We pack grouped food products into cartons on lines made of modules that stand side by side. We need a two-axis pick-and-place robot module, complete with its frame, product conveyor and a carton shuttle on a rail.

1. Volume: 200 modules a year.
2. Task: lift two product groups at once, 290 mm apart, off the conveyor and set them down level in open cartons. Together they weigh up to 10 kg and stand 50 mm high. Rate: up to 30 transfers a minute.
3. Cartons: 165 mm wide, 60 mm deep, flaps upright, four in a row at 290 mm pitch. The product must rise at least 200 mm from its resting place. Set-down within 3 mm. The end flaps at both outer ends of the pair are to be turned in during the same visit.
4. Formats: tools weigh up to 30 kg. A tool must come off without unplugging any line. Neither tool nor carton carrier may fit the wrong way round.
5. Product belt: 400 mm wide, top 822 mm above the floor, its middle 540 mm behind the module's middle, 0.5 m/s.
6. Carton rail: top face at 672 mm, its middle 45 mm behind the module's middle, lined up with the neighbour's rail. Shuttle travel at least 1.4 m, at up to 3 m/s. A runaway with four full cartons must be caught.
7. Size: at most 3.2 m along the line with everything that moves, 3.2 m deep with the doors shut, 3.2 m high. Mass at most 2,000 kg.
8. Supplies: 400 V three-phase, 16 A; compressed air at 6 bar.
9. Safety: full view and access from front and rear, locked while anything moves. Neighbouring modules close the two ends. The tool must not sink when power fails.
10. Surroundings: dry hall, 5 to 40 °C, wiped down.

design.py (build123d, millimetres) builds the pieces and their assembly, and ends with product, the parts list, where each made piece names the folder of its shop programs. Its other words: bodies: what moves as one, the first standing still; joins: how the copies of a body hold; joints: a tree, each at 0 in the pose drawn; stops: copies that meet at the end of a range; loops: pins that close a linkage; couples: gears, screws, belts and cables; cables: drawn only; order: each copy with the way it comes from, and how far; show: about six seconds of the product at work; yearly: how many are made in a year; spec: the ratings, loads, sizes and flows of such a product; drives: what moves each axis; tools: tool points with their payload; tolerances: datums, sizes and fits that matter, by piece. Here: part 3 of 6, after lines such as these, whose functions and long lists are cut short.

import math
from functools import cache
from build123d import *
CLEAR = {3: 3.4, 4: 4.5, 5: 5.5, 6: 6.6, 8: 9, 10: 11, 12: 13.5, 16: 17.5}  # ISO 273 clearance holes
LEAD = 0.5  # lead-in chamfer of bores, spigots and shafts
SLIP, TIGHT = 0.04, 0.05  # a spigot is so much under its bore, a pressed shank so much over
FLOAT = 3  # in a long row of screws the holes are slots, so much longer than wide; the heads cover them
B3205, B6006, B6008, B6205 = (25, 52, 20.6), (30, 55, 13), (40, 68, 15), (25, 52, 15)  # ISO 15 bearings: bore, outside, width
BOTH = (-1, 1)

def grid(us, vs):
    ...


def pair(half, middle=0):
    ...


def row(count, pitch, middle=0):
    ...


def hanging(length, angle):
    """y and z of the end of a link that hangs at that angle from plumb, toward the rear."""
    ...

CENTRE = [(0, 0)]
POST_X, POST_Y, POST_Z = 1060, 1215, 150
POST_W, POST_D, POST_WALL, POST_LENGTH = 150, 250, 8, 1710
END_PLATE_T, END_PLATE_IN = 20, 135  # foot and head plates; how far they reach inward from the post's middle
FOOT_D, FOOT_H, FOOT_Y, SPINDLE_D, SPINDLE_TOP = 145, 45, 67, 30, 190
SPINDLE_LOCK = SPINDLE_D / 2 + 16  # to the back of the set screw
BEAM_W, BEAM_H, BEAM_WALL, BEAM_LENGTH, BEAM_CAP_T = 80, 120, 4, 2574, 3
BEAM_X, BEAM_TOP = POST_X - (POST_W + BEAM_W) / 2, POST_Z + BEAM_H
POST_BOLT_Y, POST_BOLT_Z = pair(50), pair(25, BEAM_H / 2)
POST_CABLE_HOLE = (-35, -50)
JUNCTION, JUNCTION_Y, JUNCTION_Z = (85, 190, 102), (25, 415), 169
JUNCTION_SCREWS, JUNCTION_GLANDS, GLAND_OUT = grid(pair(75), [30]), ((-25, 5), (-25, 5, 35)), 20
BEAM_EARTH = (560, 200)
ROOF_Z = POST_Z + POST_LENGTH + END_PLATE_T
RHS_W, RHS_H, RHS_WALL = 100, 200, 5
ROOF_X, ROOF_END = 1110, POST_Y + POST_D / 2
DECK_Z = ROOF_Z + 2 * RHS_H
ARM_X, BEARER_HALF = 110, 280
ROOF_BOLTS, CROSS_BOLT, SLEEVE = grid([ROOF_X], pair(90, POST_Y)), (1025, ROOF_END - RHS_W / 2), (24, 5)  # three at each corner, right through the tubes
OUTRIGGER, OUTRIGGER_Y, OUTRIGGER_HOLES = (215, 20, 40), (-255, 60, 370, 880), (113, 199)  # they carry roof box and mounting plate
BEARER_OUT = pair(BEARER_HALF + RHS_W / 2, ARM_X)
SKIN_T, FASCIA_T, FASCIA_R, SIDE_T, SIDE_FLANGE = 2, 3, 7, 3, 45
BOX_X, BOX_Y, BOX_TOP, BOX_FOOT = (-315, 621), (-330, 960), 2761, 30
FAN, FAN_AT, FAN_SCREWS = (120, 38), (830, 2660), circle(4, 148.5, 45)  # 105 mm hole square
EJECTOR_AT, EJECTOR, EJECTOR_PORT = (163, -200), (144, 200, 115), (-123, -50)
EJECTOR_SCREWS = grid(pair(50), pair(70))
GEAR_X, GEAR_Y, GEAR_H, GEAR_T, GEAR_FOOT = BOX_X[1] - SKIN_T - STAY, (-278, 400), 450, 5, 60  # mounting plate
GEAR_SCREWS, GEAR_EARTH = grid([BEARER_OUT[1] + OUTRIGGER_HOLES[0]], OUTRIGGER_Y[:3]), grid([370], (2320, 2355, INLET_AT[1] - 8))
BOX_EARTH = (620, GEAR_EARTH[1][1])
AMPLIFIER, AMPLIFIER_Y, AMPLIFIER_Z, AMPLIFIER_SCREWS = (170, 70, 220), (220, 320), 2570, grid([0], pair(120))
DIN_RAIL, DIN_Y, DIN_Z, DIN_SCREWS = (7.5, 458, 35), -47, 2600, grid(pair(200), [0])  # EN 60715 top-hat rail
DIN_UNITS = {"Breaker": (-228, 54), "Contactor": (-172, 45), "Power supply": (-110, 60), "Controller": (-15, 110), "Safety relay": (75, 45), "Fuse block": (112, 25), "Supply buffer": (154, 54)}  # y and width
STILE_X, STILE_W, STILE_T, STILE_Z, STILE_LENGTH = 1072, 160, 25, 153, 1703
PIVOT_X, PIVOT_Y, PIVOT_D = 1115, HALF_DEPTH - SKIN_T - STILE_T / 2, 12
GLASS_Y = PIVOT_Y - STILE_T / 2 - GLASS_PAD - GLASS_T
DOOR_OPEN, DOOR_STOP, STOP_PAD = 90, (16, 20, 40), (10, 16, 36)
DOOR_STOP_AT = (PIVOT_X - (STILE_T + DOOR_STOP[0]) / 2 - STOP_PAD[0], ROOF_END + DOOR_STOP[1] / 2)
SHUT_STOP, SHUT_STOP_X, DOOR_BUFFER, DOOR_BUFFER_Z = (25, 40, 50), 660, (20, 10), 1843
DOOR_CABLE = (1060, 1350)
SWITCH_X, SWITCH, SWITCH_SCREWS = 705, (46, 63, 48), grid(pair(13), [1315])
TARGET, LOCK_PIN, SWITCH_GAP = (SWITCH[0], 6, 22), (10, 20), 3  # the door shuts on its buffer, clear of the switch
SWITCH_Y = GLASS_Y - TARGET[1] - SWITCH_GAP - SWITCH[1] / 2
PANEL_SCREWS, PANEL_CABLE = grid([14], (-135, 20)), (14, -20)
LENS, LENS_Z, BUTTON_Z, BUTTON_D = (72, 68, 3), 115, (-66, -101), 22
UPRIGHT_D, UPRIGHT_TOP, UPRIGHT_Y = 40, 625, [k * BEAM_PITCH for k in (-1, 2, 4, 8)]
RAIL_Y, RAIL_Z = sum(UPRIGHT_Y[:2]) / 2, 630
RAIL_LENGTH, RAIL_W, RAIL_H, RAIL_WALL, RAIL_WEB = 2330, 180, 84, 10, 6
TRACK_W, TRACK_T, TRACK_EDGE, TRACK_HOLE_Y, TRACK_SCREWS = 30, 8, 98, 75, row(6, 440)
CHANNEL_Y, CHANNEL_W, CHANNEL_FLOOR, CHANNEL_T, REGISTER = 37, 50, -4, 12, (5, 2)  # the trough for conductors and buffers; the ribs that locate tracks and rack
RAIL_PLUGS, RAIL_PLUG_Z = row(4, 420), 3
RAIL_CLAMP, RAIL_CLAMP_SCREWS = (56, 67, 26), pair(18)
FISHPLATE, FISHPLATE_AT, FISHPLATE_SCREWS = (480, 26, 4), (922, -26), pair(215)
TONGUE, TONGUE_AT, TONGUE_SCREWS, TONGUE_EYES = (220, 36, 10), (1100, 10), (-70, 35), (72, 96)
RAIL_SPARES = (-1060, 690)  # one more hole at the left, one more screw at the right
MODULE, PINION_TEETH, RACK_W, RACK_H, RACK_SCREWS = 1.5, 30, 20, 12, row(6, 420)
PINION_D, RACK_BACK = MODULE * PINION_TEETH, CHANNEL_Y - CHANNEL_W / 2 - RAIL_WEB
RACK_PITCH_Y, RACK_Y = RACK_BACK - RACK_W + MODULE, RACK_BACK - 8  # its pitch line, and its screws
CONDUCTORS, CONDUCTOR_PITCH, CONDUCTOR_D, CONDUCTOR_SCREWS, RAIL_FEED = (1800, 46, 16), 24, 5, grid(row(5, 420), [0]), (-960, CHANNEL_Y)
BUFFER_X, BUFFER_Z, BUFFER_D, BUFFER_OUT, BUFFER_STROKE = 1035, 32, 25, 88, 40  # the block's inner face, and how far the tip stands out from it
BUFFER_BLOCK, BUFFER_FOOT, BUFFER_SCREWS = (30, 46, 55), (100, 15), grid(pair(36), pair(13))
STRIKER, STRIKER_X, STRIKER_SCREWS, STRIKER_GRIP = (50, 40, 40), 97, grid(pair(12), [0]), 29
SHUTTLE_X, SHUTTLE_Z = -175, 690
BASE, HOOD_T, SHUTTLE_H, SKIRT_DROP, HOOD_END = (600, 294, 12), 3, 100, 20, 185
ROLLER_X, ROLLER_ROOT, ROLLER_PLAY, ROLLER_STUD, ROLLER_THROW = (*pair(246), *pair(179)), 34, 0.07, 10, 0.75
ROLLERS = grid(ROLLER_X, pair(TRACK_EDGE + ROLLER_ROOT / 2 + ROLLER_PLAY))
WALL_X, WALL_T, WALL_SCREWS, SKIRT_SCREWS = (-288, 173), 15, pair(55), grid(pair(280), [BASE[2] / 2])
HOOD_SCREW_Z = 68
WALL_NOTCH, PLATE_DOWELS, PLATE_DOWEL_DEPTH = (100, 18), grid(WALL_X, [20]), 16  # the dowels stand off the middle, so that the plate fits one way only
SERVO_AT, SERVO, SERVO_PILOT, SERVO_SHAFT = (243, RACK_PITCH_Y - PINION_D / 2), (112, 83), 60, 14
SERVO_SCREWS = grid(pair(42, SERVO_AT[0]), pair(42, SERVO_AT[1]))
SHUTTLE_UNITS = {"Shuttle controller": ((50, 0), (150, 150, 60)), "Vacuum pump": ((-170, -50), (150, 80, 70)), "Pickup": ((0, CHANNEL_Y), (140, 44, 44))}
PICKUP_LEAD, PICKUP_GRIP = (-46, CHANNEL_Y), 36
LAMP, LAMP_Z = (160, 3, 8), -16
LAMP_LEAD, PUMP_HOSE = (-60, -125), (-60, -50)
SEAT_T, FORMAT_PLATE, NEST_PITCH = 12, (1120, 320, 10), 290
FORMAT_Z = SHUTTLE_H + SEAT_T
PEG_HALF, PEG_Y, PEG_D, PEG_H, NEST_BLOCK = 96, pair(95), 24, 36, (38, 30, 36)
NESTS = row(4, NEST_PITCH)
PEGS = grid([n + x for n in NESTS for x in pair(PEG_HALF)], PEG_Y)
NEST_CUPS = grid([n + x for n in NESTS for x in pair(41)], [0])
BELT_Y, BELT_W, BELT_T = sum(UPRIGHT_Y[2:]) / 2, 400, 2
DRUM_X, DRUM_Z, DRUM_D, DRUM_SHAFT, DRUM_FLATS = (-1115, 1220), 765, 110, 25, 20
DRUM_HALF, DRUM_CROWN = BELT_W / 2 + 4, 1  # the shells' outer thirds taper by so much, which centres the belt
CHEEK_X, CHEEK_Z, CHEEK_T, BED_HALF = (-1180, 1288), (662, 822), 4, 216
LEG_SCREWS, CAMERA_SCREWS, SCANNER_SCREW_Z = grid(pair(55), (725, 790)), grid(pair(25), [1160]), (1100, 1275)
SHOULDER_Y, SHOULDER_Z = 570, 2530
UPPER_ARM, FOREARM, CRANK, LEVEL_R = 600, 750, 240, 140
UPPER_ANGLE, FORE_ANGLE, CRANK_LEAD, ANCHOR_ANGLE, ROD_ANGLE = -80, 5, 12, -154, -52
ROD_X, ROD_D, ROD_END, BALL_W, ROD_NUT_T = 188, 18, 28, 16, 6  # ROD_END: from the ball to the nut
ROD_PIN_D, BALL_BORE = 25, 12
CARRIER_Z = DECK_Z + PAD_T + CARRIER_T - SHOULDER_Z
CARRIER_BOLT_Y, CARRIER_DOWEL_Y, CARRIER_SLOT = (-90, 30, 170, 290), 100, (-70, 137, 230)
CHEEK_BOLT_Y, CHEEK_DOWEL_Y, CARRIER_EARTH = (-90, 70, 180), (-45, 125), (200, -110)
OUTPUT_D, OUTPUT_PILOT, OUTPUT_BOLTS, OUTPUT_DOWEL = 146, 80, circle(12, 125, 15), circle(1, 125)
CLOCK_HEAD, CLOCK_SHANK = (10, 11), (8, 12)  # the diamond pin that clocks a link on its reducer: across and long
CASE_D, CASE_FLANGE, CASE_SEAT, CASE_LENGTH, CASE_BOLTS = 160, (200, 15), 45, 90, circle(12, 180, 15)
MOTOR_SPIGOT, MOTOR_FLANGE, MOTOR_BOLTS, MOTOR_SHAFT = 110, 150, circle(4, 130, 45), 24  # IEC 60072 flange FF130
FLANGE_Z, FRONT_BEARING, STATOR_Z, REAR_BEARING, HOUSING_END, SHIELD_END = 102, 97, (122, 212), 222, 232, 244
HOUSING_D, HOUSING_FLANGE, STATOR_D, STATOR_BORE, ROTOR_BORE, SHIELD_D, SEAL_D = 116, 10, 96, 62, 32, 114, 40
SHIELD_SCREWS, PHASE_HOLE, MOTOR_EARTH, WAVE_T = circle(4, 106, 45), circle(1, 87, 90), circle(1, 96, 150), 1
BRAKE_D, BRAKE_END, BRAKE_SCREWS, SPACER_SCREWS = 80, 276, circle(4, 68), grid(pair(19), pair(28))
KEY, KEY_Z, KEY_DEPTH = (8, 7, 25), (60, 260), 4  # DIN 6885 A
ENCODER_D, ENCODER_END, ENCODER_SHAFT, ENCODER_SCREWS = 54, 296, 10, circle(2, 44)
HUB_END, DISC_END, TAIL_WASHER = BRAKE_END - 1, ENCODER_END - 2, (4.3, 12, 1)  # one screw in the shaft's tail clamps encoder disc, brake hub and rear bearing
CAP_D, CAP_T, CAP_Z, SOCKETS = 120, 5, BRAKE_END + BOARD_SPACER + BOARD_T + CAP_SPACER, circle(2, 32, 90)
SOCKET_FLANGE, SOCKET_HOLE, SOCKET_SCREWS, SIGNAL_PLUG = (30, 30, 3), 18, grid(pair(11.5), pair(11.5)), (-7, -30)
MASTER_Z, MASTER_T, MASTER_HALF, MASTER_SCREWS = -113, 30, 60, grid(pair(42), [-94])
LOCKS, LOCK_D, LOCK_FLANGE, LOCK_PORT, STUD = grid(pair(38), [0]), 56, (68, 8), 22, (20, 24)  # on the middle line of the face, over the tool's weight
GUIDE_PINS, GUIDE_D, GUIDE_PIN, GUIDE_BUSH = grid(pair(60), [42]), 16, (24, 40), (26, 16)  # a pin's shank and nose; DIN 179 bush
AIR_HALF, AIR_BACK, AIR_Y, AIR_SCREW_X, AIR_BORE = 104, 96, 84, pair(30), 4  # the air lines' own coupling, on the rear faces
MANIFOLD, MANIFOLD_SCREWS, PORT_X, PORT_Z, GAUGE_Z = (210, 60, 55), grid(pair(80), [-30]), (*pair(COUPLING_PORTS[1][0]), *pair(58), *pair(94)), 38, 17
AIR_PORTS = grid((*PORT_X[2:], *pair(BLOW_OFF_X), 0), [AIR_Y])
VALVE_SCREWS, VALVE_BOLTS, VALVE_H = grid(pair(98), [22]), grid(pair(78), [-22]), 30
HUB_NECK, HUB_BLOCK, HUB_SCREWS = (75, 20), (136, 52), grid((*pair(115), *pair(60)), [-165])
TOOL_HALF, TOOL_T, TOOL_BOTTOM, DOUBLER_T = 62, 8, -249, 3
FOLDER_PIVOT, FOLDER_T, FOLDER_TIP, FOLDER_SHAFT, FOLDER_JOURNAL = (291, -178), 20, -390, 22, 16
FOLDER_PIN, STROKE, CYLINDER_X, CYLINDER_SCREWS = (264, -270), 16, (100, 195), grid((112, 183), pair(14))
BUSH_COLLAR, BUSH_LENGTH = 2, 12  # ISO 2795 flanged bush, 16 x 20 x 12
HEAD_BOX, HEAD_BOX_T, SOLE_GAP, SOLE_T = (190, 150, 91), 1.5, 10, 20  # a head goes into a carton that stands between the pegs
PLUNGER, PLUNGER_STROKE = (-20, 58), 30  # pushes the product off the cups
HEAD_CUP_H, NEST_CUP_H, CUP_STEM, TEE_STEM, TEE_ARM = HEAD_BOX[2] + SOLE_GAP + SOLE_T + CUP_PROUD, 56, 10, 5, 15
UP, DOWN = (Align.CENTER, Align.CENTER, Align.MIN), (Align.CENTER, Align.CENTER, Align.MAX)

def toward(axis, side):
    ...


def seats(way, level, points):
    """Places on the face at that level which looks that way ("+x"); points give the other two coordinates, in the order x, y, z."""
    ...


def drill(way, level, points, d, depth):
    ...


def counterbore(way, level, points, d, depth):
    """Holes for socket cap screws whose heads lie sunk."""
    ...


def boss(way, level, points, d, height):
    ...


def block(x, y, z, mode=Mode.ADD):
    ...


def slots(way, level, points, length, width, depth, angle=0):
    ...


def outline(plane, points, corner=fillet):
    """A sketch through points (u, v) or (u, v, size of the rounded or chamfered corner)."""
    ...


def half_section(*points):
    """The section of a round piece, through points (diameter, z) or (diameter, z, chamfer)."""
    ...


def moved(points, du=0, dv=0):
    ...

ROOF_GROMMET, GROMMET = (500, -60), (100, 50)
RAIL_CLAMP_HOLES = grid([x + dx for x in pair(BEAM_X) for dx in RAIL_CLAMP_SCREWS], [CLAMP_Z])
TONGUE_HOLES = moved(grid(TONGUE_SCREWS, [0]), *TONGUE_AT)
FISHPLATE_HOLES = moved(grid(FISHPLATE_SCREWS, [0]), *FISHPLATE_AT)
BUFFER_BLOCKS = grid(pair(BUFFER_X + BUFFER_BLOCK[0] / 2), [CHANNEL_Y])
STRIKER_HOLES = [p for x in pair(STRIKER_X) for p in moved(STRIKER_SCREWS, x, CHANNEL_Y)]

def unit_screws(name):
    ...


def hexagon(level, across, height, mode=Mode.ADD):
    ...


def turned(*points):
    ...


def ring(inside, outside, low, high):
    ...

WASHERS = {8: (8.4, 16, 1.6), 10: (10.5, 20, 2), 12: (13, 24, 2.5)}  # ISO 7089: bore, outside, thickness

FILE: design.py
@cache
def boxed_unit(size, screws, d):
    """A unit in a box that stands on z = 0, with holes for its screws."""
    with BuildPart() as unit:
        Box(*size, align=UP)
        fillet(unit.edges().filter_by(Axis.Z), 4)
        drill("+z", size[2], screws, CLEAR[d], size[2])
    return unit.part


@cache
def make_door_switch():
    with BuildPart() as switch:
        add(boxed_unit(SWITCH, tuple(moved(SWITCH_SCREWS, 0, -SWITCH_Y)), 5))
        drill("+y", SWITCH[1] / 2, [(0, STILE_Z + STILE_LENGTH - TARGET[2] / 2 - ROOF_Z + SWITCH[2])], LOCK_PIN[0] + 6, LOCK_PIN[1] + 2)
    return switch.part


GLAND_DEPTH = 12
GLAND_HOLES = [("+y", JUNCTION[2] / 2, grid(glands, [GLAND_OUT]), 12, GLAND_DEPTH) for glands in JUNCTION_GLANDS]


@cache
def make_junction_box(k):
    with BuildPart() as box:
        add(boxed_unit((JUNCTION[1], JUNCTION[2], JUNCTION[0]), tuple(JUNCTION_SCREWS), 4))
        drill("+z", JUNCTION[0], JUNCTION_SCREWS, 10, JUNCTION[0] - 6)
        drill(*GLAND_HOLES[k])
    return box.part


TAG_T, TAG_END, TAG_BARREL, TOOTHED_T = 0.8, 14, 5, 0.5


@cache
def make_earth_lug():
    with BuildPart() as lug:
        Cylinder(4, TAG_T, align=UP)
        block((0, TAG_END / 2 + 2), pair(2), (0, TAG_T))
        boss("+x", TAG_END / 2, [(0, TAG_BARREL / 2)], TAG_BARREL, TAG_END / 2)
        drill("+z", TAG_T, CENTRE, 4.3, TAG_T)
    return lug.part


@cache
def make_toothed_washer():
    with BuildPart() as washer:
        revolve(half_section((4.3, 0), (8, 0), (8, TOOTHED_T), (4.3, TOOTHED_T)), Axis.Z)
        with PolarLocations(2.2, 8):
            Box(1.4, 0.8, TOOTHED_T, align=UP, mode=Mode.SUBTRACT)
    return washer.part


@cache
def make_roof_grommet():
    length, width = GROMMET
    with BuildPart() as grommet:
        for level, height, lip in ((-1.5, 1.5, 4), (0, SKIN_T, 0), (SKIN_T, 1.5, 4)):
            with BuildSketch(Plane.XY.offset(level)):
                SlotOverall(length + lip, width + lip, rotation=90)
                SlotOverall(length - 6, width - 6, rotation=90, mode=Mode.SUBTRACT)
            extrude(amount=height)
    return grommet.part


@cache
def make_shuttle_unit(name):
    (x, y), size = SHUTTLE_UNITS[name]
    holes = moved(unit_screws(name), -x, -y)
    with BuildPart() as unit:
        add(boxed_unit(size, tuple(holes), 5))
        if name == "Pickup":
            drill("-z", 0, holes, 10, size[2] - PICKUP_GRIP)
    return unit.part


@cache
def make_conductor_carrier():
    """The loop's two conductors clip into its grooves; ferrite under them screens the rail."""
    length, _, height = CONDUCTORS
    with BuildPart() as carrier:
        Box(*CONDUCTORS, align=UP)
        for y in pair(CONDUCTOR_PITCH / 2):
            block(pair(length / 2), pair(CONDUCTOR_D / 2 + 0.1, y), (height - CONDUCTOR_D - 1, height), Mode.SUBTRACT)
        counterbore("+z", height, CONDUCTOR_SCREWS, 5, height)
    return carrier.part


def make_push_button():
    return turned((0, -11), (BUTTON_D, -11), (BUTTON_D, 0), (29, 0), (29, 2, 0.8), (19, 2), (19, 1), (0, 1))


@cache
def make_stop_station():
    with BuildPart() as station:
        block(pair(36), (0, 45), (-150, 35))
        fillet(station.edges().filter_by(Axis.Y), 6)
        boss("+y", 45, [(0, -20)], 22, 14)
        boss("+y", 59, [(0, -20)], 40, 12)
        drill("-y", 0, PANEL_SCREWS, 4, 12)
    return station.part


@cache
def make_ejector():
    width, depth, height = EJECTOR
    with BuildPart() as ejector:
        Box(*EJECTOR, align=UP)
        block((-width / 2 - 24, 0), (-depth / 2, 0), (0, 56))
        block((-width / 2 - 80, 0), (-depth / 2, 0), (0, 30))
        boss("+z", height, [(-4, -80)], 22, 14)
        boss("-z", 0, [EJECTOR_PORT], 24, 20)
        drill("-z", 0, EJECTOR_SCREWS, 6, 14)
    return ejector.part


@cache
def make_fan():
    with BuildPart() as fan:
        Box(FAN[0], FAN[0], FAN[1], align=UP)
        drill("+z", FAN[1], CENTRE, FAN[0] - 6, FAN[1])
        block(pair(FAN[0] / 2), pair(4), (0, 4))
        boss("+z", 0, CENTRE, 44, FAN[1] - 3)
        with Locations((0, 0, FAN[1] / 2 + 2)), PolarLocations(37, 7):
            Box(34, 30, 1.5, rotation=(50, 0, 0))
        drill("-z", 0, FAN_SCREWS, 4, 12)
    return fan.part


def make_inlet():
    return turned((0, -14), (25, -14), (25, 0), (40, 0), (40, 6), (34, 6), (34, 36, 1), (28, 36), (28, 16), (0, 16))


@cache
def make_amplifier():
    depth, width, height = AMPLIFIER
    with BuildPart() as amplifier:
        block((-depth, 0), pair(width / 2), pair(height / 2))
        block((-3, 0), pair(width / 2), pair(height / 2 + 20))
        block((-depth - 14, -depth), pair(12), (-95, -30))  # motor and supply terminals
        block((-depth - 10, -depth), pair(9), (10, 80))  # encoder, bus and STO sockets
        drill("+x", 0, AMPLIFIER_SCREWS, CLEAR[5], 3)
    return amplifier.part


@cache
def make_din_rail():
    rise, length, width = DIN_RAIL
    with BuildPart() as rail:
        block((-rise, 0), pair(length / 2), pair(13.5))
        block((-rise, 1 - rise), pair(length / 2), pair(width / 2))
        block((-rise, -1), pair(length / 2), pair(12.5), Mode.SUBTRACT)
        drill("+x", 0, DIN_SCREWS, CLEAR[5], 1)
    return rail.part


@cache
def make_din_unit(name):
    rise, _, width = DIN_RAIL
    half = DIN_UNITS[name][1] / 2
    with BuildPart() as unit:
        block((-70, -rise), pair(half), pair(50))
        block((-100, -70), pair(half), pair(24))
        for side in BOTH:  # spring legs whose barbs snap behind the rail's lips
            edge = side * width / 2
            for gap in ((edge - side, edge), (edge + side * 1.5, edge + side * 3)):
                block((-30, -rise), pair(half), gap, Mode.SUBTRACT)
            leg = [(-rise, edge), (1 - rise, edge), (1 - rise, edge - side * 0.6), (-4, edge + side * 0.3), (-4, edge + side * 1.5), (-rise, edge + side * 1.5)]
            extrude(outline(Plane.XZ, leg), half, both=True)
    return unit.part


@cache
def make_track():
    edge, half = TRACK_EDGE - TRACK_HOLE_Y, TRACK_T / 2
    with BuildPart() as track:
        extrude(outline(Plane.YZ, [(edge - TRACK_W, -half), (edge - half, -half), (edge - 0.5, -0.5), (edge - 0.5, 0.5), (edge - half, half), (edge - TRACK_W, half)]), RAIL_LENGTH / 2, both=True)
        slots("+z", half, grid(TRACK_SCREWS, [0]), CLEAR[6] + FLOAT, CLEAR[6], TRACK_T)
    return track.part


@cache
def make_roller(throw=0):
    """throw: how far the wheel stands off its stud. A spanner on the flats turns it, and the nut locks it."""
    groove, rim, shank, end = RAIL_Z + (RAIL_H + TRACK_T) / 2 - SHUTTLE_Z, ROLLER_ROOT + TRACK_T, ROLLER_STUD - SLIP, BASE[2] + 13
    with BuildPart() as roller:
        with Locations((throw, 0, 0)):
            add(turned((0, groove - 7), (rim, groove - 7), (rim, groove - TRACK_T / 2), (ROLLER_ROOT, groove), (rim, groove + TRACK_T / 2), (rim, groove + 7), (0, groove + 7)))
        hexagon(0, 19, groove + 7)
        revolve(half_section((0, 0), (shank, 0), (shank, BASE[2]), (ROLLER_STUD, BASE[2]), (ROLLER_STUD, end, 1), (0, end)), Axis.Z)
    return roller.part


@cache
def make_rack():
    with BuildPart() as rack:
        block(pair(RAIL_LENGTH / 2), (RACK_PITCH_Y + 1.25 * MODULE - RACK_Y, RACK_BACK - RACK_Y), (0, RACK_H))
        counterbore("+z", RACK_H, grid(RACK_SCREWS, [0]), 5, RACK_H)
    return rack.part


@cache
def make_pinion():
    with BuildPart() as pinion:
        revolve(half_section((SERVO_SHAFT, -17), (PINION_D + 2 * MODULE, -17, 1), (PINION_D + 2 * MODULE, -5, 1), (28, -5), (28, 4), (SERVO_SHAFT, 4)), Axis.Z)
        block((0, SERVO_SHAFT / 2 + 2.3), pair(2.5), (-17, 4), Mode.SUBTRACT)
    return pinion.part


@cache
def make_shuttle_servo():
    with BuildPart() as servo:
        Box(SERVO[0], SERVO[0], SERVO[1], align=UP)
        chamfer(servo.edges().filter_by(Axis.Z), 8)
        boss("-z", 0, CENTRE, SERVO_PILOT - SLIP, 4)
        drill("-z", -4, CENTRE, SERVO_SHAFT + 0.1, 20)
        drill("-z", 12, CENTRE, 70.4, 60.2)
        drill("-z", 0, moved(SERVO_SCREWS, -SERVO_AT[0], -SERVO_AT[1]), 6, 17)
    return servo.part


@cache
def make_shuttle_rotor():
    shaft = SERVO_SHAFT - SLIP
    with BuildPart() as rotor:
        revolve(half_section((0, -29), (shaft, -29, LEAD), (shaft, 12.1), (70, 12.1), (70, 72.1), (0, 72.1)), Axis.Z)
        block((0, SERVO_SHAFT / 2 + 2), pair(2.5), (-27, -11))  # DIN 6885 key, 5 x 5 x 16
    return rotor.part


@cache
def make_shuttle_lamp():
    with BuildPart() as lamp:
        Box(*LAMP)
    return lamp.part


def make_buffer():
    """z = 0 is its block's inner face."""
    tip, body = BUFFER_OUT, BUFFER_OUT - 10 - BUFFER_STROKE
    return turned((0, -70), (BUFFER_D, -70, 1), (BUFFER_D, body, 1), (8, body), (8, tip - 10), (22, tip - 10), (22, tip, 1), (0, tip))


def make_cup(d, height, stem):
    """A bellows cup on a hollow M10 stem, its lip at that height."""
    return turned((5, -stem), (10, -stem), (10, 0), (14, 0), (14, height - 24), (0.8 * d, height - 21), (0.9 * d, height - 15), (0.7 * d, height - 9), (d, height), (d - 3, height), (5, height - 8))


@cache
def make_cup_fitting(*ways):
    """Screws onto a cup's stem, and takes a 6 mm tube from each of those ways."""
    with BuildPart() as fitting:
        Cylinder(8, 11, align=UP)
        for way in ways:
            boss(way, 0, [(0, 6)], 9.6, TEE_ARM)
        for way in ways:
            drill(way, int(way[0] + "1") * TEE_ARM, [(0, 6)], 6, 8)
            drill(way, int(way[0] + "1") * TEE_ARM, [(0, 7.2)], 3, TEE_ARM)
        drill("-z", 0, CENTRE, 10, TEE_STEM)
        drill("-z", 0, CENTRE, 7, 9)
    return fitting.part


def make_plunger_body():
    """z = 0 is the sole's top."""
    return turned((6.1, -SOLE_T), (12, -SOLE_T), (12, 0), (16, 0), (16, 50, 1), (0, 50), (0, PLUNGER_STROKE + 4), (9.1, PLUNGER_STROKE + 4), (9.1, 0), (6.1, 0))


def make_plunger_pin():
    tip = -SOLE_T - PLUNGER_STROKE
    return turned((0, tip), (6, tip, 1.5), (6, 0), (9, 0), (9, 4), (0, 4))


def make_drum_shell():
    half, bore_d, end = DRUM_HALF, DRUM_SHAFT + 0.1, BELT_W / 2 - 25
    return turned((bore_d, -half), (DRUM_D - DRUM_CROWN, -half), (DRUM_D, -half / 3), (DRUM_D, half / 3), (DRUM_D - DRUM_CROWN, half), (bore_d, half), (bore_d, end), (DRUM_D - 10, end), (DRUM_D - 10, -end), (bore_d, -end))


def make_thumb_screw():
    return turned((0, -10), (4, -10), (4, 0), (8, 0), (8, 6), (16, 6), (16, 9.5, 0.5), (0, 9.5))


@cache
def drum_shaft(core):
    with BuildPart() as shaft:
        Cylinder(DRUM_SHAFT / 2, 2 * BED_HALF)
        Cylinder(core / 2, BELT_W - 50.2)
    return shaft.part

@cache
def make_drum_motor_shaft():
    with BuildPart() as shaft:
        Cylinder(DRUM_SHAFT / 2, 2 * (BED_HALF + CHEEK_T))
        Box(2 * DRUM_SHAFT, DRUM_FLATS, 4 * BED_HALF, mode=Mode.INTERSECT)
        add(drum_shaft(96))
    return shaft.part


@cache
def make_idler_shaft():
    with BuildPart() as shaft:
        add(drum_shaft(32))
        for side in BOTH:
            drill(toward("z", side), side * BED_HALF, CENTRE, 10, 22)
    return shaft.part


@cache
def make_belt():
    with BuildPart() as belt:
        with BuildSketch(Plane.XZ):
            SlotCenterToCenter(DRUM_X[1] - DRUM_X[0], DRUM_D + 2 * BELT_T)
            SlotCenterToCenter(DRUM_X[1] - DRUM_X[0], DRUM_D, mode=Mode.SUBTRACT)
        extrude(amount=BELT_W / 2, both=True)
    return belt.part


@cache
def make_camera():
    half = BED_HALF + CHEEK_T
    with BuildPart() as camera:
        block(pair(40), pair(half), pair(55, CAMERA_SCREWS[0][1]))
        block(pair(14), pair(BELT_W / 2), (CAMERA_SCREWS[0][1] - 75, CAMERA_SCREWS[0][1]))
        for side in BOTH:
            drill(toward("y", side), side * half, CAMERA_SCREWS, 6, 16)
    return camera.part


OUTPUT_T, REGISTER_DEPTH, INPUT_D, INPUT_LIP = 30, 4, 36, (32, 3)


@cache
def make_reducer_case():
    body, flange, floor, (lip, rim) = CASE_D - SLIP, CASE_SEAT + CASE_FLANGE[1], CASE_LENGTH - REGISTER_DEPTH, INPUT_LIP
    with BuildPart() as case:
        revolve(half_section((OUTPUT_D + 0.2, 5), (body, 5, LEAD), (body, CASE_SEAT), (CASE_FLANGE[0], CASE_SEAT), (CASE_FLANGE[0], flange, 1), (CASE_D, flange), (CASE_D, CASE_LENGTH, 1),
                             (117.2, CASE_LENGTH), (117.2, CASE_LENGTH - 1.5), (111.8, CASE_LENGTH - 1.5), (111.8, CASE_LENGTH), (MOTOR_SPIGOT, CASE_LENGTH), (MOTOR_SPIGOT, floor),
                             (lip, floor), (lip, floor - rim), (INPUT_D + 0.2, floor - rim), (INPUT_D + 0.2, OUTPUT_T + 0.1), (OUTPUT_D + 0.2, OUTPUT_T + 0.1)), Axis.Z)
        drill("+z", flange, CASE_BOLTS, CLEAR[8], CASE_FLANGE[1])
        drill("+z", CASE_LENGTH, MOTOR_BOLTS, 8, 18)
    return case.part


@cache
def make_reducer_output():
    with BuildPart() as output:
        revolve(half_section((0, -8), (OUTPUT_PILOT - SLIP, -8, LEAD), (OUTPUT_PILOT - SLIP, 0), (OUTPUT_D, 0), (OUTPUT_D, OUTPUT_T), (INPUT_D + 0.2, OUTPUT_T), (INPUT_D + 0.2, 10), (0, 10)), Axis.Z)
        drill("-z", 0, OUTPUT_BOLTS, 10, 21)
        drill("-z", 0, OUTPUT_DOWEL, CLOCK_HEAD[0], CLOCK_HEAD[1] + 1)
    return output.part


@cache
def make_clocking_pin():
    """Its head is relieved toward the reducer's pilot, so that it sets the link's angle only"""
    (head, height), (shank, length) = CLOCK_HEAD, CLOCK_SHANK
    land, seat = head - SLIP, shank + 0.02
    with BuildPart() as pin:
        revolve(half_section((0, 0), (land, 0), (land, height, 1), (0, height)), Axis.Z)
        extrude(outline(Plane.XY, [(3.5, 0), (0, 7), (-3.5, 0), (0, -7)]), height, mode=Mode.INTERSECT)
        revolve(half_section((0, -length), (seat, -length, LEAD), (seat, 0), (0, 0)), Axis.Z)
    return pin.part


@cache
def keyed_hub(low, high, neck=0):
    """neck: the length at its low end that is turned down to bear on a bearing's inner ring."""
    foot = [(32, low), (32, low + neck), (INPUT_D, low + neck)] if neck else [(INPUT_D, low)]
    with BuildPart() as hub:
        revolve(half_section((MOTOR_SHAFT, low), *foot, (INPUT_D, high), (MOTOR_SHAFT, high)), Axis.Z)
        block((0, MOTOR_SHAFT / 2 + 3.3), pair(KEY[0] / 2), (low, high), Mode.SUBTRACT)
    return hub.part


def make_reducer_input():
    return keyed_hub(10.1, CASE_LENGTH - REGISTER_DEPTH - INPUT_LIP[1] - 0.1)


def make_brake_hub():
    return keyed_hub(REAR_BEARING + B6205[2], HUB_END, 8)


@cache
def make_key():
    with BuildPart() as key:
        with BuildSketch():
            SlotOverall(KEY[2], KEY[0], rotation=90)
        extrude(amount=KEY[1])
    return key.part


def make_stator():
    (low, high), outside = STATOR_Z, STATOR_D - SLIP
    return turned((STATOR_BORE, low), (68, low), (68, low - 8), (86, low - 8, 3), (86, low), (outside, low), (outside, high), (86, high), (86, high + 8, 3), (68, high + 8), (68, high), (STATOR_BORE, high))


def make_rotor():
    return ring(ROTOR_BORE, STATOR_BORE - 1.2, *STATOR_Z)


@cache
def make_brake():
    with BuildPart() as brake:
        revolve(half_section((INPUT_D + 0.2, SHIELD_END), (BRAKE_D, SHIELD_END), (BRAKE_D, BRAKE_END), (INPUT_D + 0.2, BRAKE_END)), Axis.Z)
        drill("+z", BRAKE_END, BRAKE_SCREWS, CLEAR[4], BRAKE_END - SHIELD_END)
        drill("+z", BRAKE_END, SPACER_SCREWS + ENCODER_SCREWS, 3, 8)
    return brake.part


@cache
def make_encoder():
    with BuildPart() as encoder:
        revolve(half_section((30.2, BRAKE_END), (ENCODER_D, BRAKE_END), (ENCODER_D, ENCODER_END, 1), (30.2, ENCODER_END)), Axis.Z)
        drill("+z", ENCODER_END, ENCODER_SCREWS, CLEAR[3], ENCODER_END - BRAKE_END)
    return encoder.part


def make_encoder_disc():
    return ring(ENCODER_SHAFT, 30, HUB_END, DISC_END)


@cache
def make_socket():
    """Its insert is crimped to the leads, and clips in from behind."""
    with BuildPart() as socket:
        revolve(half_section((0, -CAP_T), (SOCKET_HOLE - 0.2, -CAP_T), (SOCKET_HOLE - 0.2, 0), (20, 0), (20, 24, 3), (0, 24)), Axis.Z)
        add(boxed_unit(SOCKET_FLANGE, tuple(SOCKET_SCREWS), 3))
        boss("+x", 0, [(0, 14)], 17, 32)
    return socket.part


@cache
def make_rod_end():
    """ISO 12240-4, M12 male; the shank hangs along -z."""
    with BuildPart() as end:
        boss("+x", -6, CENTRE, 32, 12)
        boss("-z", -13, CENTRE, 12, ROD_END + ROD_NUT_T + 7)
        Sphere(11.05, rotation=(0, 90, 0), mode=Mode.SUBTRACT)
    return end.part


@cache
def make_rod_ball():
    with BuildPart() as ball:
        Sphere(11, rotation=(0, 90, 0))
        Box(BALL_W, 30, 30, mode=Mode.INTERSECT)
        drill("+x", BALL_W / 2, CENTRE, BALL_BORE, BALL_W)
    return ball.part


def make_fitting(tube):
    passage, body = min(6, tube - 1), max(15, tube + 7)
    return turned((passage, -8), (10, -8), (10, 0), (body, 0), (body, 9, 1), (tube + 4, 9), (tube + 4, 13), (tube, 13), (tube, 2), (passage, 2))


ELBOW_FITTING = (20, 11)  # its mouth, out and up


@cache
def make_elbow_fitting():
    out, up = ELBOW_FITTING
    with BuildPart() as elbow:
        revolve(half_section((0, -8), (10, -8), (10, 0), (15, 0), (15, up + 8, 1), (0, up + 8)), Axis.Z)
        boss("+x", 0, [(0, up)], 13, out)
        drill("+x", out, [(0, up)], 8, 11)
        drill("+x", out, [(0, up)], 5.8, out)
        drill("-z", -8, CENTRE, 6, up + 12)
    return elbow.part


def make_blanking_plug():
    return turned((0, -8), (10, -8), (10, 0), (15, 0), (15, 9, 1), (12, 9), (12, 13), (0, 13))


@cache
def make_silencer():
    with BuildPart() as silencer:
        revolve(half_section((0, -8), (10, -8), (10, 0), (14, 0), (14, 16, 2), (0, 16)), Axis.Z)
        with Locations((0, 0, 9)):
            Cone(6, 3, 66, rotation=(90, 0, 0), align=UP)
    return silencer.part


def make_gauge():
    return turned((0, -8), (10, -8), (10, 0), (30, 0), (30, 12, 2), (0, 12))


@cache
def make_valve_terminal():
    with BuildPart() as terminal:
        Box(*MANIFOLD[:2], 4, align=UP)
        block((-68, 8), (-29, 14), (0, VALVE_H + 3))  # bus node
        for x in (*row(2, 16, -88), *row(5, 16, 62)):
            block(pair(6.5, x), (-29, 14), (0, VALVE_H))
        drill("+z", VALVE_H, VALVE_SCREWS + VALVE_BOLTS, CLEAR[4], VALVE_H)
    return terminal.part


def make_tool_lock():
    """z = 0 is the coupling plate's top; its locking slides are not drawn"""
    (flange, thickness), socket, face = LOCK_FLANGE, STUD[0] + 0.5, 0.5 - MASTER_T
    return turned((socket, face, 2), (LOCK_D + TIGHT, face, LEAD), (LOCK_D + TIGHT, -thickness), (flange - 0.4, -thickness), (flange - 0.4, -0.1), (0, -0.1), (0, face + STUD[1]), (socket, face + STUD[1]))


def make_pull_stud():
    d, height = STUD
    return turned((0, -20), (12, -20), (12, 0), (d, 0), (d, 6), (14, 9), (14, 13), (d, 16), (d, height, 3), (0, height))


@cache
def make_guide_pin(diamond=False):
    """The long nose finds the bush before the studs reach the locks; only the short land fits it. The diamond pin is relieved toward the round one."""
    (shank, nose), land = GUIDE_PIN, GUIDE_D - SLIP
    with BuildPart() as pin:
        revolve(half_section((0, 0), (land, 0), (land, 6), (8, nose, 1), (0, nose)), Axis.Z)
        if diamond:
            extrude(outline(Plane.XY, [(6, 0), (0, 12), (-6, 0), (0, -12)]), nose, mode=Mode.INTERSECT)
        revolve(half_section((0, -shank), (GUIDE_D + TIGHT, -shank, 1), (GUIDE_D + TIGHT, 0), (0, 0)), Axis.Z)
    return pin.part


def make_guide_bush():
    outside, length = GUIDE_BUSH
    return turned((GUIDE_D + 0.02, 0, 1.5), (outside, 0), (outside, -length, LEAD), (GUIDE_D + 0.02, -length))


@cache
def make_air_coupling(side):
    """The robot's half (1) or the tool's (-1); z = 0 is the face between them, whose seals are not drawn"""
    face, height = (MASTER_HALF, MASTER_T) if side > 0 else (TOOL_HALF, -HUB_NECK[1])
    with BuildPart() as half:
        block(pair(AIR_HALF), (face, AIR_BACK), (0, height))
        drill(toward("z", side), height, AIR_PORTS, AIR_BORE - 1, abs(height))
        drill("+y", AIR_BACK, grid(AIR_SCREW_X, [height / 2]), CLEAR[5], AIR_BACK - face)
    return half.part


def make_folder_bush():
    return turned((FOLDER_JOURNAL, BUSH_COLLAR - BUSH_LENGTH), (FOLDER_JOURNAL + 4, BUSH_COLLAR - BUSH_LENGTH, LEAD), (FOLDER_JOURNAL + 4, 0), (24, 0), (24, BUSH_COLLAR), (FOLDER_JOURNAL, BUSH_COLLAR))


PISTON_X, PISTON_D, PISTON_T, PISTON_ROD = 130, 20, 10, 10


@cache
def make_cylinder():
    axis = [(0, FOLDER_PIN[1])]
    with BuildPart() as cylinder:
        block(CYLINDER_X, pair(20), (FOLDER_PIN[1] - 14, TOOL_BOTTOM))
        boss("-z", FOLDER_PIN[1] - 14, grid((113, 162), [0]), 16, 22)
        drill("-x", PISTON_X, axis, PISTON_D + 0.1, PISTON_T + STROKE)
        drill("+x", CYLINDER_X[1], axis, PISTON_ROD + 0.1, CYLINDER_X[1] - PISTON_X)
        drill("+z", TOOL_BOTTOM, CYLINDER_SCREWS, 5, 11)
    return cylinder.part


@cache
def make_piston_rod():
    x, z = FOLDER_PIN
    with BuildPart() as rod:
        boss("+x", PISTON_X, [(0, z)], PISTON_D, PISTON_T)
        boss("+x", PISTON_X, [(0, z)], PISTON_ROD, x - 26 - PISTON_X)
        block((x - 28, x + 9), pair(17), pair(8, z))
        block((x - 21, x + 9), pair(FOLDER_T / 2 + 0.5), pair(8, z), Mode.SUBTRACT)
        drill("+y", 17, [FOLDER_PIN], 8, 34)
    return rod.part


# ---- Where each copy goes, in the order of assembly

AT, BODIES, JOINS, JOINTS, STOPS, LOOPS, COUPLES, DRIVES, FASTENERS = {}, {"frame": []}, [], [], [], [], [], [], {}
X, Y, Z = Vector(1, 0, 0), Vector(0, 1, 0), Vector(0, 0, 1)
CORNERS, HERE = grid(BOTH, BOTH), Location()
ALONG_X, HALF_TURN = Rot(0, 90, 0), Rot(0, 0, 180)

SHOULDER = Pos(ARM_X, SHOULDER_Y, SHOULDER_Z)
ELBOW = SHOULDER * Pos(0, *hanging(UPPER_ARM, UPPER_ANGLE))
WRIST = ELBOW * Pos(0, *hanging(FOREARM, FORE_ANGLE))
UPPER, FORE, CRANKED = SHOULDER * Rot(UPPER_ANGLE, 0, 0), ELBOW * Rot(FORE_ANGLE, 0, 0), SHOULDER * Rot(FORE_ANGLE + CRANK_LEAD, 0, 0)
CRANK_END, ANCHOR, NOSE = Pos(0, *hanging(CRANK, FORE_ANGLE + CRANK_LEAD)), Pos(0, *hanging(LEVEL_R, ANCHOR_ANGLE)), Pos(0, *hanging(LEVEL_R, ROD_ANGLE))
SHUTTLE, CONVEYOR = Pos(SHUTTLE_X, RAIL_Y, SHUTTLE_Z), Pos(0, BELT_Y, 0)


def rounded(vector):
    return [round(v, 4) + 0.0 for v in vector]


def axis_of(place):
    return Plane(place).z_dir


def on(frame, way, level, points=CENTRE):
    return [frame * seat for seat in seats(way, level, points)]


def facing(side):
    return HERE if side > 0 else HALF_TURN


def put(name, places, body="frame"):
    """Notes where copies of a piece stand and what they move with, and gives their names."""
    places = places if isinstance(places, list) else [places]
    before = len(AT.setdefault(name, []))
    AT[name] += places
    copies = [f"{name}-{before + k + 1}" for k in range(len(places))]
    BODIES.setdefault(body, []).extend(copies)
    return copies


def step(copies, way=None, travel=60):
    return [{"put": copies, "from": rounded(way), "travel": travel} if way else {"put": copies}]


def fit(name, places, body="frame", travel=60, into=None, how="press", back=False):
    """Copies that come in along their own axis."""
    copies = put(name, places, body)
    if into:
        join(copies, into, how)
    return step(copies, axis_of(places[0]) * (-1 if back else 1), travel)


HIGH_TENSILE = [(8, 12), (8, 35), (10, 25), (10, 35), (12, 25), (12, 45), (12, 220), (16, 45)]  # class 10.9; all others are A2-70


def screws(standard, d, length, places, body="frame", sunk=0):
    """All screws and nuts but the earth studs get medium thread lock; plugs get thread sealant."""
    name = f"{ {'ISO4762': 'Cap', 'ISO7380': 'Button'}[standard]} screw M{d}x{length}"
    FASTENERS[name] = {"bought": f"{standard} M{d}x{length}", "finish": "zinc steel" if (d, length) in HIGH_TENSILE else "stainless steel"}
    return fit(name, places, body, length + sunk + 3)


def caps(d, length, places, body="frame"):
    return screws("ISO4762", d, length, places, body)


def buttons(d, length, places, body="frame"):
    return screws("ISO7380", d, length, places, body)


def earth(places, last="Earth stud"):
    """Ring terminals, each under a screw or nut of its own and a toothed washer; the wire leaves along x."""
    return [s for name, level in (("Earth lug", 0), ("Toothed washer", TAG_T), (last, TAG_T + TOOTHED_T)) for s in fit(name, [at * Pos(0, 0, level) for at in places], travel=15)]


def dowels(d, length, places, into, body="frame"):
    FASTENERS[f"Dowel {d}x{length}"] = {"bought": f"ISO2338 {d}x{length}"}
    return fit(f"Dowel {d}x{length}", places, body, length + 3, into)


def washers(d, places, body="frame"):
    FASTENERS[f"Washer M{d}"] = {"bought": f"ISO7089 M{d}", "finish": "zinc steel" if d == 12 else "stainless steel"}
    return fit(f"Washer M{d}", places, body, 16)


def lifted(places, rise):
    return [at * Pos(0, 0, rise) for at in places]


def bearing(size, places, inner_body, outer_body, housing=None, shaft=None, travel=30):
    """Both rings, which come in along their axis; gives the step and the rings."""
    # Pressed outer rings also get retaining compound. The shafts' k6 seats are drawn at their nominal size
    number = {B3205: 3205, B6006: 6006, B6008: 6008, B6205: 6205}[size]
    inner, outer = put(f"Inner ring {number}", places, inner_body), put(f"Outer ring {number}", places, outer_body)
    if housing:
        join(outer, housing, "press")
    if shaft:
        join(inner, shaft, "press")
    return step(inner + outer, axis_of(places[0]), travel), inner, outer


def join(copies, others, how):
    JOINS.extend([copy, other, how] for copy in copies for other in others)


def group(name, steps, way=None, travel=60):
    return [{"group": name, "steps": steps}, *step(["@" + name], way, travel)]


def joint(name, kind, parent, child, place, axis, **more):
    JOINTS.append({"name": name, "type": kind, "on": parent, "moves": child, "at": rounded(place.position), "axis": rounded(axis), **more})


def loop(first, second, place, axis=X, **more):
    LOOPS.append({"between": [first, second], "at": rounded(place.position), "axis": rounded(axis), **more})


def corner_frame(sx, sy, z):
    """At a post, with x and y outward; a plate there lies upside down at two of the corners."""
    return Plane((sx * POST_X, sy * POST_Y, z), x_dir=(sx, 0, 0), z_dir=(0, 0, sx * sy)).location


BEAM_LUG = seats("+x", BEAM_W / 2 - BEAM_X, [BEAM_EARTH])[0] * HALF_TURN
GEAR_LUGS, CARRIER_LUG = seats("-x", GEAR_X - GEAR_T, GEAR_EARTH), on(SHOULDER, "+z", CARRIER_Z, [CARRIER_EARTH])[0]
BOX_LUG, SHIELD_LUG = seats("-x", BOX_X[1] - SKIN_T, [BOX_EARTH])[0] * HALF_TURN, Pos(*MOTOR_EARTH[0], SHIELD_END) * Rot(0, 0, 240)


def build_post(sx, sy):
    at = Pos(sx * POST_X, sy * POST_Y, 0)
    post = put("Post", at * Pos(0, 0, POST_Z) * facing(sx))
    foot, head = put("Foot plate", corner_frame(sx, sy, POST_Z - END_PLATE_T / 2)), put("Head plate", corner_frame(sx, sy, ROOF_Z - END_PLATE_T / 2))
    join(foot + head, post, "weld")  # MAG, all round
    pivot = [(sx * PIVOT_X, sy * PIVOT_Y)]
    spindle = at * Pos(0, sy * FOOT_Y, 0)
    steps = step(post) + group(f"foot plate {sx} {sy}", step(foot) + fit("Foot nut", on(spindle, "+z", POST_Z), into=foot, how="weld"), -Z) + step(head, Z)
    for way, level, plate in (("+z", POST_Z, foot), ("-z", ROOF_Z - END_PLATE_T, head)):
        place = seats(way, level, [(sx * DOOR_STOP_AT[0], sy * DOOR_STOP_AT[1])])[0]
        stop, pad = put("Door stop", place), put("Stop pad", place * Pos(sx * (DOOR_STOP[0] + STOP_PAD[0]) / 2, 0, DOOR_STOP[2] / 2))
        join(stop, plate, "weld")
        join(pad, stop, "glue")  # after coating
        steps += step(stop, Y * sy) + step(pad, X * sx)
    if sx < 0:  # mains come down the rear left post, 24 V and bus down the front one
        steps += fit("Cable bush", on(at, "+z", ROOF_Z - END_PLATE_T, [(sx * POST_CABLE_HOLE[0], sy * POST_CABLE_HOLE[1])]), travel=25, into=head)
        steps += fit("Cable bush", on(at, "+x", POST_W / 2 + BEAM_WALL + 1 - END_PLATE_T, [(0, POST_Z + BEAM_H / 2)]), travel=25, into=post)
    if sx == sy:
        steps += fit("Door grommet", seats("-z", ROOF_Z - END_PLATE_T, [(sx * DOOR_CABLE[0], sy * DOOR_CABLE[1])]), travel=15, into=head)
    steps += fit("Door bush", seats("+z", POST_Z, pivot), travel=25, into=foot) + fit("Door bush", seats("-z", ROOF_Z - END_PLATE_T, pivot), travel=25, into=head)
    return steps + step(put("Levelling foot", spindle), -Z, 80) + fit("Spindle lock", on(spindle, toward("x", sx), sx * SPINDLE_LOCK, [(0, POST_Z - END_PLATE_T / 2)]), travel=65)


def build_side(sx):
    """Two posts, and the perforated beam between them with its uprights."""
    beam = put("Side beam" if sx > 0 else "Feed beam", Pos(sx * BEAM_X, 0, POST_Z))
    steps = step(beam)
    for sy in BOTH:
        cap = Plane((sx * BEAM_X, sy * BEAM_LENGTH / 2, POST_Z + BEAM_H / 2), x_dir=(-sy, 0, 0), z_dir=(0, sy, 0)).location
        steps += fit("Beam cap", [cap], into=beam, how="weld")  # TIG
    for sy in BOTH:
        steps += group(f"post {sx} {sy}", build_post(sx, sy), X * sx, 100)
        steps += caps(8, 12, seats(toward("x", -sx), sx * (POST_X - POST_W / 2 - BEAM_WALL), moved(grid(POST_BOLT_Y, POST_BOLT_Z), sy * POST_Y, POST_Z)))
    uprights = grid([sx * BEAM_X], UPRIGHT_Y)
    steps += fit("Upright", seats("+z", BEAM_TOP, uprights), travel=130) + caps(12, 25, seats("-z", POST_Z, uprights))
    for name, y, glands in zip(("Rail supply", "Conveyor box"), JUNCTION_Y, GLAND_HOLES) if sx < 0 else ():
        at = seats("+x", BEAM_W / 2 - BEAM_X, [(y, JUNCTION_Z)])
        steps += fit(name, at) + caps(4, 10, on(at[0], "+z", 6, JUNCTION_SCREWS)) + fit("Gland", on(at[0], *glands[:3]), travel=15)
    return steps + (earth([BEAM_LUG]) if sx < 0 else [])


def build_roof_frame():
    level = ROOF_Z + RHS_H / 2
    sides = [put("Roof beam", Pos(s * ROOF_X, 0, level) * facing(s)) for s in BOTH]
    crosses = [put("Cross beam", Pos(0, s * (ROOF_END - RHS_W / 2), level) * facing(s)) for s in BOTH]
    steps = step(sides[0]) + step(crosses[0] + crosses[1], X) + step(sides[1], X)
    join(crosses[0] + crosses[1], sides[0] + sides[1], "weld")  # MAG
    bolts = []
    for sx, sy in CORNERS:
        side, cross = sides[sx > 0], crosses[sy > 0]
        for tube, points in ((side, ROOF_BOLTS), (cross, [CROSS_BOLT])):
            places = seats("+z", ROOF_Z + RHS_WALL, [(sx * x, sy * y) for x, y in points])
            steps += fit("Bolt sleeve", places, travel=RHS_H, into=tube, how="weld")
            bolts += lifted(places, RHS_H - RHS_WALL)
        stop = put("Shut stop", Pos(sx * SHUT_STOP_X, sy * (GLASS_Y - DOOR_BUFFER[1] - SHUT_STOP[1] / 2), ROOF_Z) * facing(sy))
        join(stop, cross, "weld")
        steps += step(stop, -Z)
    pads = []
    for side, x, flank in zip(BOTH, pair(BEARER_HALF, ARM_X), BEARER_OUT):
        bearer, pad = put("Bearer", Pos(x, 0, level + RHS_H)), put("Carrier pad", Pos(x, SHOULDER_Y, DECK_Z))
        outriggers = put("Outrigger", [Pos(flank, y, DECK_Z) * facing(side) for y in OUTRIGGER_Y])
        join(bearer, crosses[0] + crosses[1] + pad + outriggers, "weld")
        steps += step(bearer, Z) + step(pad, Z) + step(outriggers, X * side)
        pads.append((x, pad))
    for x, pad in pads:
        steps += dowels(12, 40, seats("+z", DECK_Z + 2, [(x, SHOULDER_Y + CARRIER_DOWEL_Y)]), pad)
    steps = group("roof frame", steps, Z, 100) + washers(12, bolts) + caps(12, 220, lifted(bolts, WASHERS[12][2]))
    for sx, sy in CORNERS:
        at = Pos(sx * SWITCH_X, 0, ROOF_Z - SWITCH[2]) * facing(sy)
        steps += step(put("Door switch", at * Pos(0, SWITCH_Y, 0)), -Z) + caps(5, 55, on(at, "-z", 0, SWITCH_SCREWS))
        steps += fit("Door buffer", seats(toward("y", sy), sy * (GLASS_Y - DOOR_BUFFER[1]), [(sx * SHUT_STOP_X, DOOR_BUFFER_Z)]), travel=15)
    return steps


def build_rail():
    at = Pos(0, RAIL_Y, RAIL_Z)
    rail, rack = put("Rail", at), put("Rack", at * Pos(0, RACK_Y, RAIL_H / 2))
    steps = step(rail) + step(rack, Z) + caps(5, 16, on(at, "+z", RAIL_H / 2 + RACK_H - 6, grid(RACK_SCREWS, [RACK_Y])))
    for sz in BOTH:  # the shuttle works to and fro on the upper tracks; the lower ones keep the aluminium rail from bowing as it warms
        steps += step(put("Track", [at * Pos(0, sy * TRACK_HOLE_Y, sz * (RAIL_H + TRACK_T) / 2) * facing(sy) for sy in BOTH]), Z * sz)
        steps += buttons(6, 16, on(at, toward("z", sz), sz * (RAIL_H / 2 + TRACK_T), grid(TRACK_SCREWS, pair(TRACK_HOLE_Y))))
    steps += step(put("Rail tongue", on(at, "-y", RAIL_WALL + TONGUE[2] - RAIL_W / 2, [TONGUE_AT])), X, 200) + buttons(8, 20, on(at, "-y", -RAIL_W / 2, TONGUE_HOLES))
    steps += fit("Fishplate", on(at, "-y", -RAIL_W / 2, [FISHPLATE_AT])) + buttons(6, 12, on(at, "-y", -RAIL_W / 2 - FISHPLATE[2], FISHPLATE_HOLES))
    steps += buttons(6, 10, on(at, "-y", -RAIL_W / 2, grid(RAIL_PLUGS, [RAIL_PLUG_Z]))) + buttons(8, 10, on(at, "-y", -RAIL_W / 2, [(RAIL_SPARES[1], TONGUE_AT[1])]))  # they close spare threads
    trough = at * Pos(0, CHANNEL_Y, CHANNEL_FLOOR)
    steps += fit("Conductor carrier", [trough]) + caps(5, 20, on(trough, "+z", CONDUCTORS[2] - 6, CONDUCTOR_SCREWS))
    for sy, y in zip(BOTH, UPRIGHT_Y):
        steps += step(put("Rail clamp", [Pos(x, y, UPRIGHT_TOP) * facing(-sy) for x in pair(BEAM_X)]), Y * sy)
        steps += caps(8, 75, on(at, toward("y", sy), sy * (RAIL_W / 2 + RAIL_CLAMP[1]), RAIL_CLAMP_HOLES))
    steps = group("rail", steps, Z, 150) + caps(10, 35, seats("+z", UPRIGHT_TOP + RAIL_CLAMP[2] - 11, grid(pair(BEAM_X), UPRIGHT_Y[:2])))
    steps += group("shuttle", build_shuttle(rack), -X, RAIL_LENGTH / 2 + BASE[0] + SHUTTLE_X)
    for side, place in zip(BOTH, on(at, "+z", CHANNEL_FLOOR, BUFFER_BLOCKS)):
        axis, half = [(0, BUFFER_Z - CHANNEL_FLOOR)], side * BUFFER_BLOCK[0] / 2
        steps += fit("Buffer block", [place]) + screws("ISO7380", 8, 25, on(place, "+z", BUFFER_FOOT[1], BUFFER_SCREWS), sunk=BUFFER_BLOCK[2] - BUFFER_FOOT[1])
        steps += fit("Rail buffer", on(place, toward("x", -side), -half, axis), travel=125, back=True) + fit("Buffer nut", on(place, toward("x", side), half, axis), travel=45)
    ends = [side * (BUFFER_X - BUFFER_OUT - STRIKER_X - STRIKER[0] / 2) - SHUTTLE_X for side in BOTH]
    joint("shuttle", "slide", "frame", "shuttle", SHUTTLE, X, range=ends)
    STOPS.extend({"joint": "shuttle", "at": end, "between": [f"Striker-{k + 1}", f"Rail buffer-{k + 1}"]} for k, end in enumerate(ends))
    return steps


def build_shuttle(rack):
    at, body, top = SHUTTLE, "shuttle", BASE[2]
    steps = step(put("Shuttle base", at, body))
    for k, name in enumerate(("Guide roller", "Eccentric roller")):  # the rear ones are set up to the track
        steps += fit(name, on(at, "+z", 0, ROLLERS[k::2]), body, 30, back=True)
    steps += washers(ROLLER_STUD, on(at, "+z", top, ROLLERS), body) + fit("Roller nut", on(at, "+z", top + WASHERS[ROLLER_STUD][2], ROLLERS), body, 15)
    steps += step(put("Striker", on(at, "+z", 0, grid(pair(STRIKER_X), [CHANNEL_Y])), body), -Z) + caps(8, 40, on(at, "-z", -STRIKER_GRIP, STRIKER_HOLES), body)
    motor = at * Pos(*SERVO_AT, top)
    servo, rotor, pinion = put("Shuttle servo", motor, body), put("Shuttle rotor", motor, "pinion"), put("Pinion", at * Pos(*SERVO_AT, 0), "pinion")
    join(pinion, rotor, "glue")  # retaining compound; the torque goes through the key
    steps += step(servo + rotor, Z) + buttons(6, 25, on(at, "-z", 0, SERVO_SCREWS), body) + step(pinion, -Z, 30)
    joint("pinion", "hinge", body, "pinion", motor, Z)
    COUPLES.append({"follows": "pinion", "drive": "shuttle", "ratio": round(360 / (math.pi * PINION_D), 3), "between": pinion + rack, "unit": True})
    DRIVES.append({"joint": "shuttle", "by": servo + rotor, "rated": 160, "peak": 500, "speed": 3000, "brake": True})
    for name, (place, size) in SHUTTLE_UNITS.items():
        if name == "Pickup":
            steps += step(put(name, at * Pos(*place, -size[2]), body), -Z) + caps(5, 45, on(at, "-z", -PICKUP_GRIP, unit_screws(name)), body)
        else:
            steps += step(put(name, at * Pos(*place, top), body), Z) + caps(5, size[2] + 10, on(at, "+z", top + size[2], unit_screws(name)), body)
    walls = grid(WALL_X, WALL_SCREWS)
    for x, dowel in zip(WALL_X, PLATE_DOWELS):
        wall = put("Shuttle wall", at * Pos(x, 0, top), body)
        steps += step(wall, Z) + dowels(8, 40, on(at, "+z", SHUTTLE_H - HOOD_T - PLATE_DOWEL_DEPTH, [dowel]), wall, body)
    steps += buttons(6, 25, on(at, "-z", 0, walls), body)
    hood, lamp = put("Shuttle hood", at, body), put("Shuttle lamp", at * Pos(0, -BASE[1] / 2 - HOOD_T - LAMP[1] / 2, LAMP_Z), body)
    join(lamp, hood, "glue")  # self-adhesive
    steps += step(hood, Z, 130) + step(lamp, -Y) + fit("Hose grommet", on(at, "+z", SHUTTLE_H, [PUMP_HOSE]), body, 10)
    for sy in BOTH:
        steps += buttons(5, 12, on(at, toward("y", sy), sy * (BASE[1] / 2 + HOOD_T), SKIRT_SCREWS + grid(WALL_X, [HOOD_SCREW_Z])), body)
    steps += fit("Plate seat", on(at, "+z", SHUTTLE_H, walls), body)
    face = FORMAT_Z + FORMAT_PLATE[2]
    plate = step(put("Format plate", at * Pos(0, 0, FORMAT_Z), body))
    plate += fit("Nest block", on(at, "+z", face, grid(row(len(NESTS) - 1, NEST_PITCH), PEG_Y)), body) + fit("End block", on(at, "+z", face, grid(pair(NESTS[-1] + PEG_HALF), PEG_Y)), body)
    plate += fit("Carton peg", on(at, "+z", face + NEST_BLOCK[2], PEGS), body) + caps(6, 60, on(at, "-z", FORMAT_Z, PEGS), body) + fit("Nest cup", on(at, "+z", face, NEST_CUPS), body, 20)
    under = on(at, "-z", FORMAT_Z, NEST_CUPS)
    plate += fit("Cup tee", under[1:-1], body, 10) + fit("Cup elbow", [under[0], under[-1] * HALF_TURN], body, 10)
    return steps + group("format plate", plate, Z) + caps(6, 40, on(at, "+z", face, walls), body)
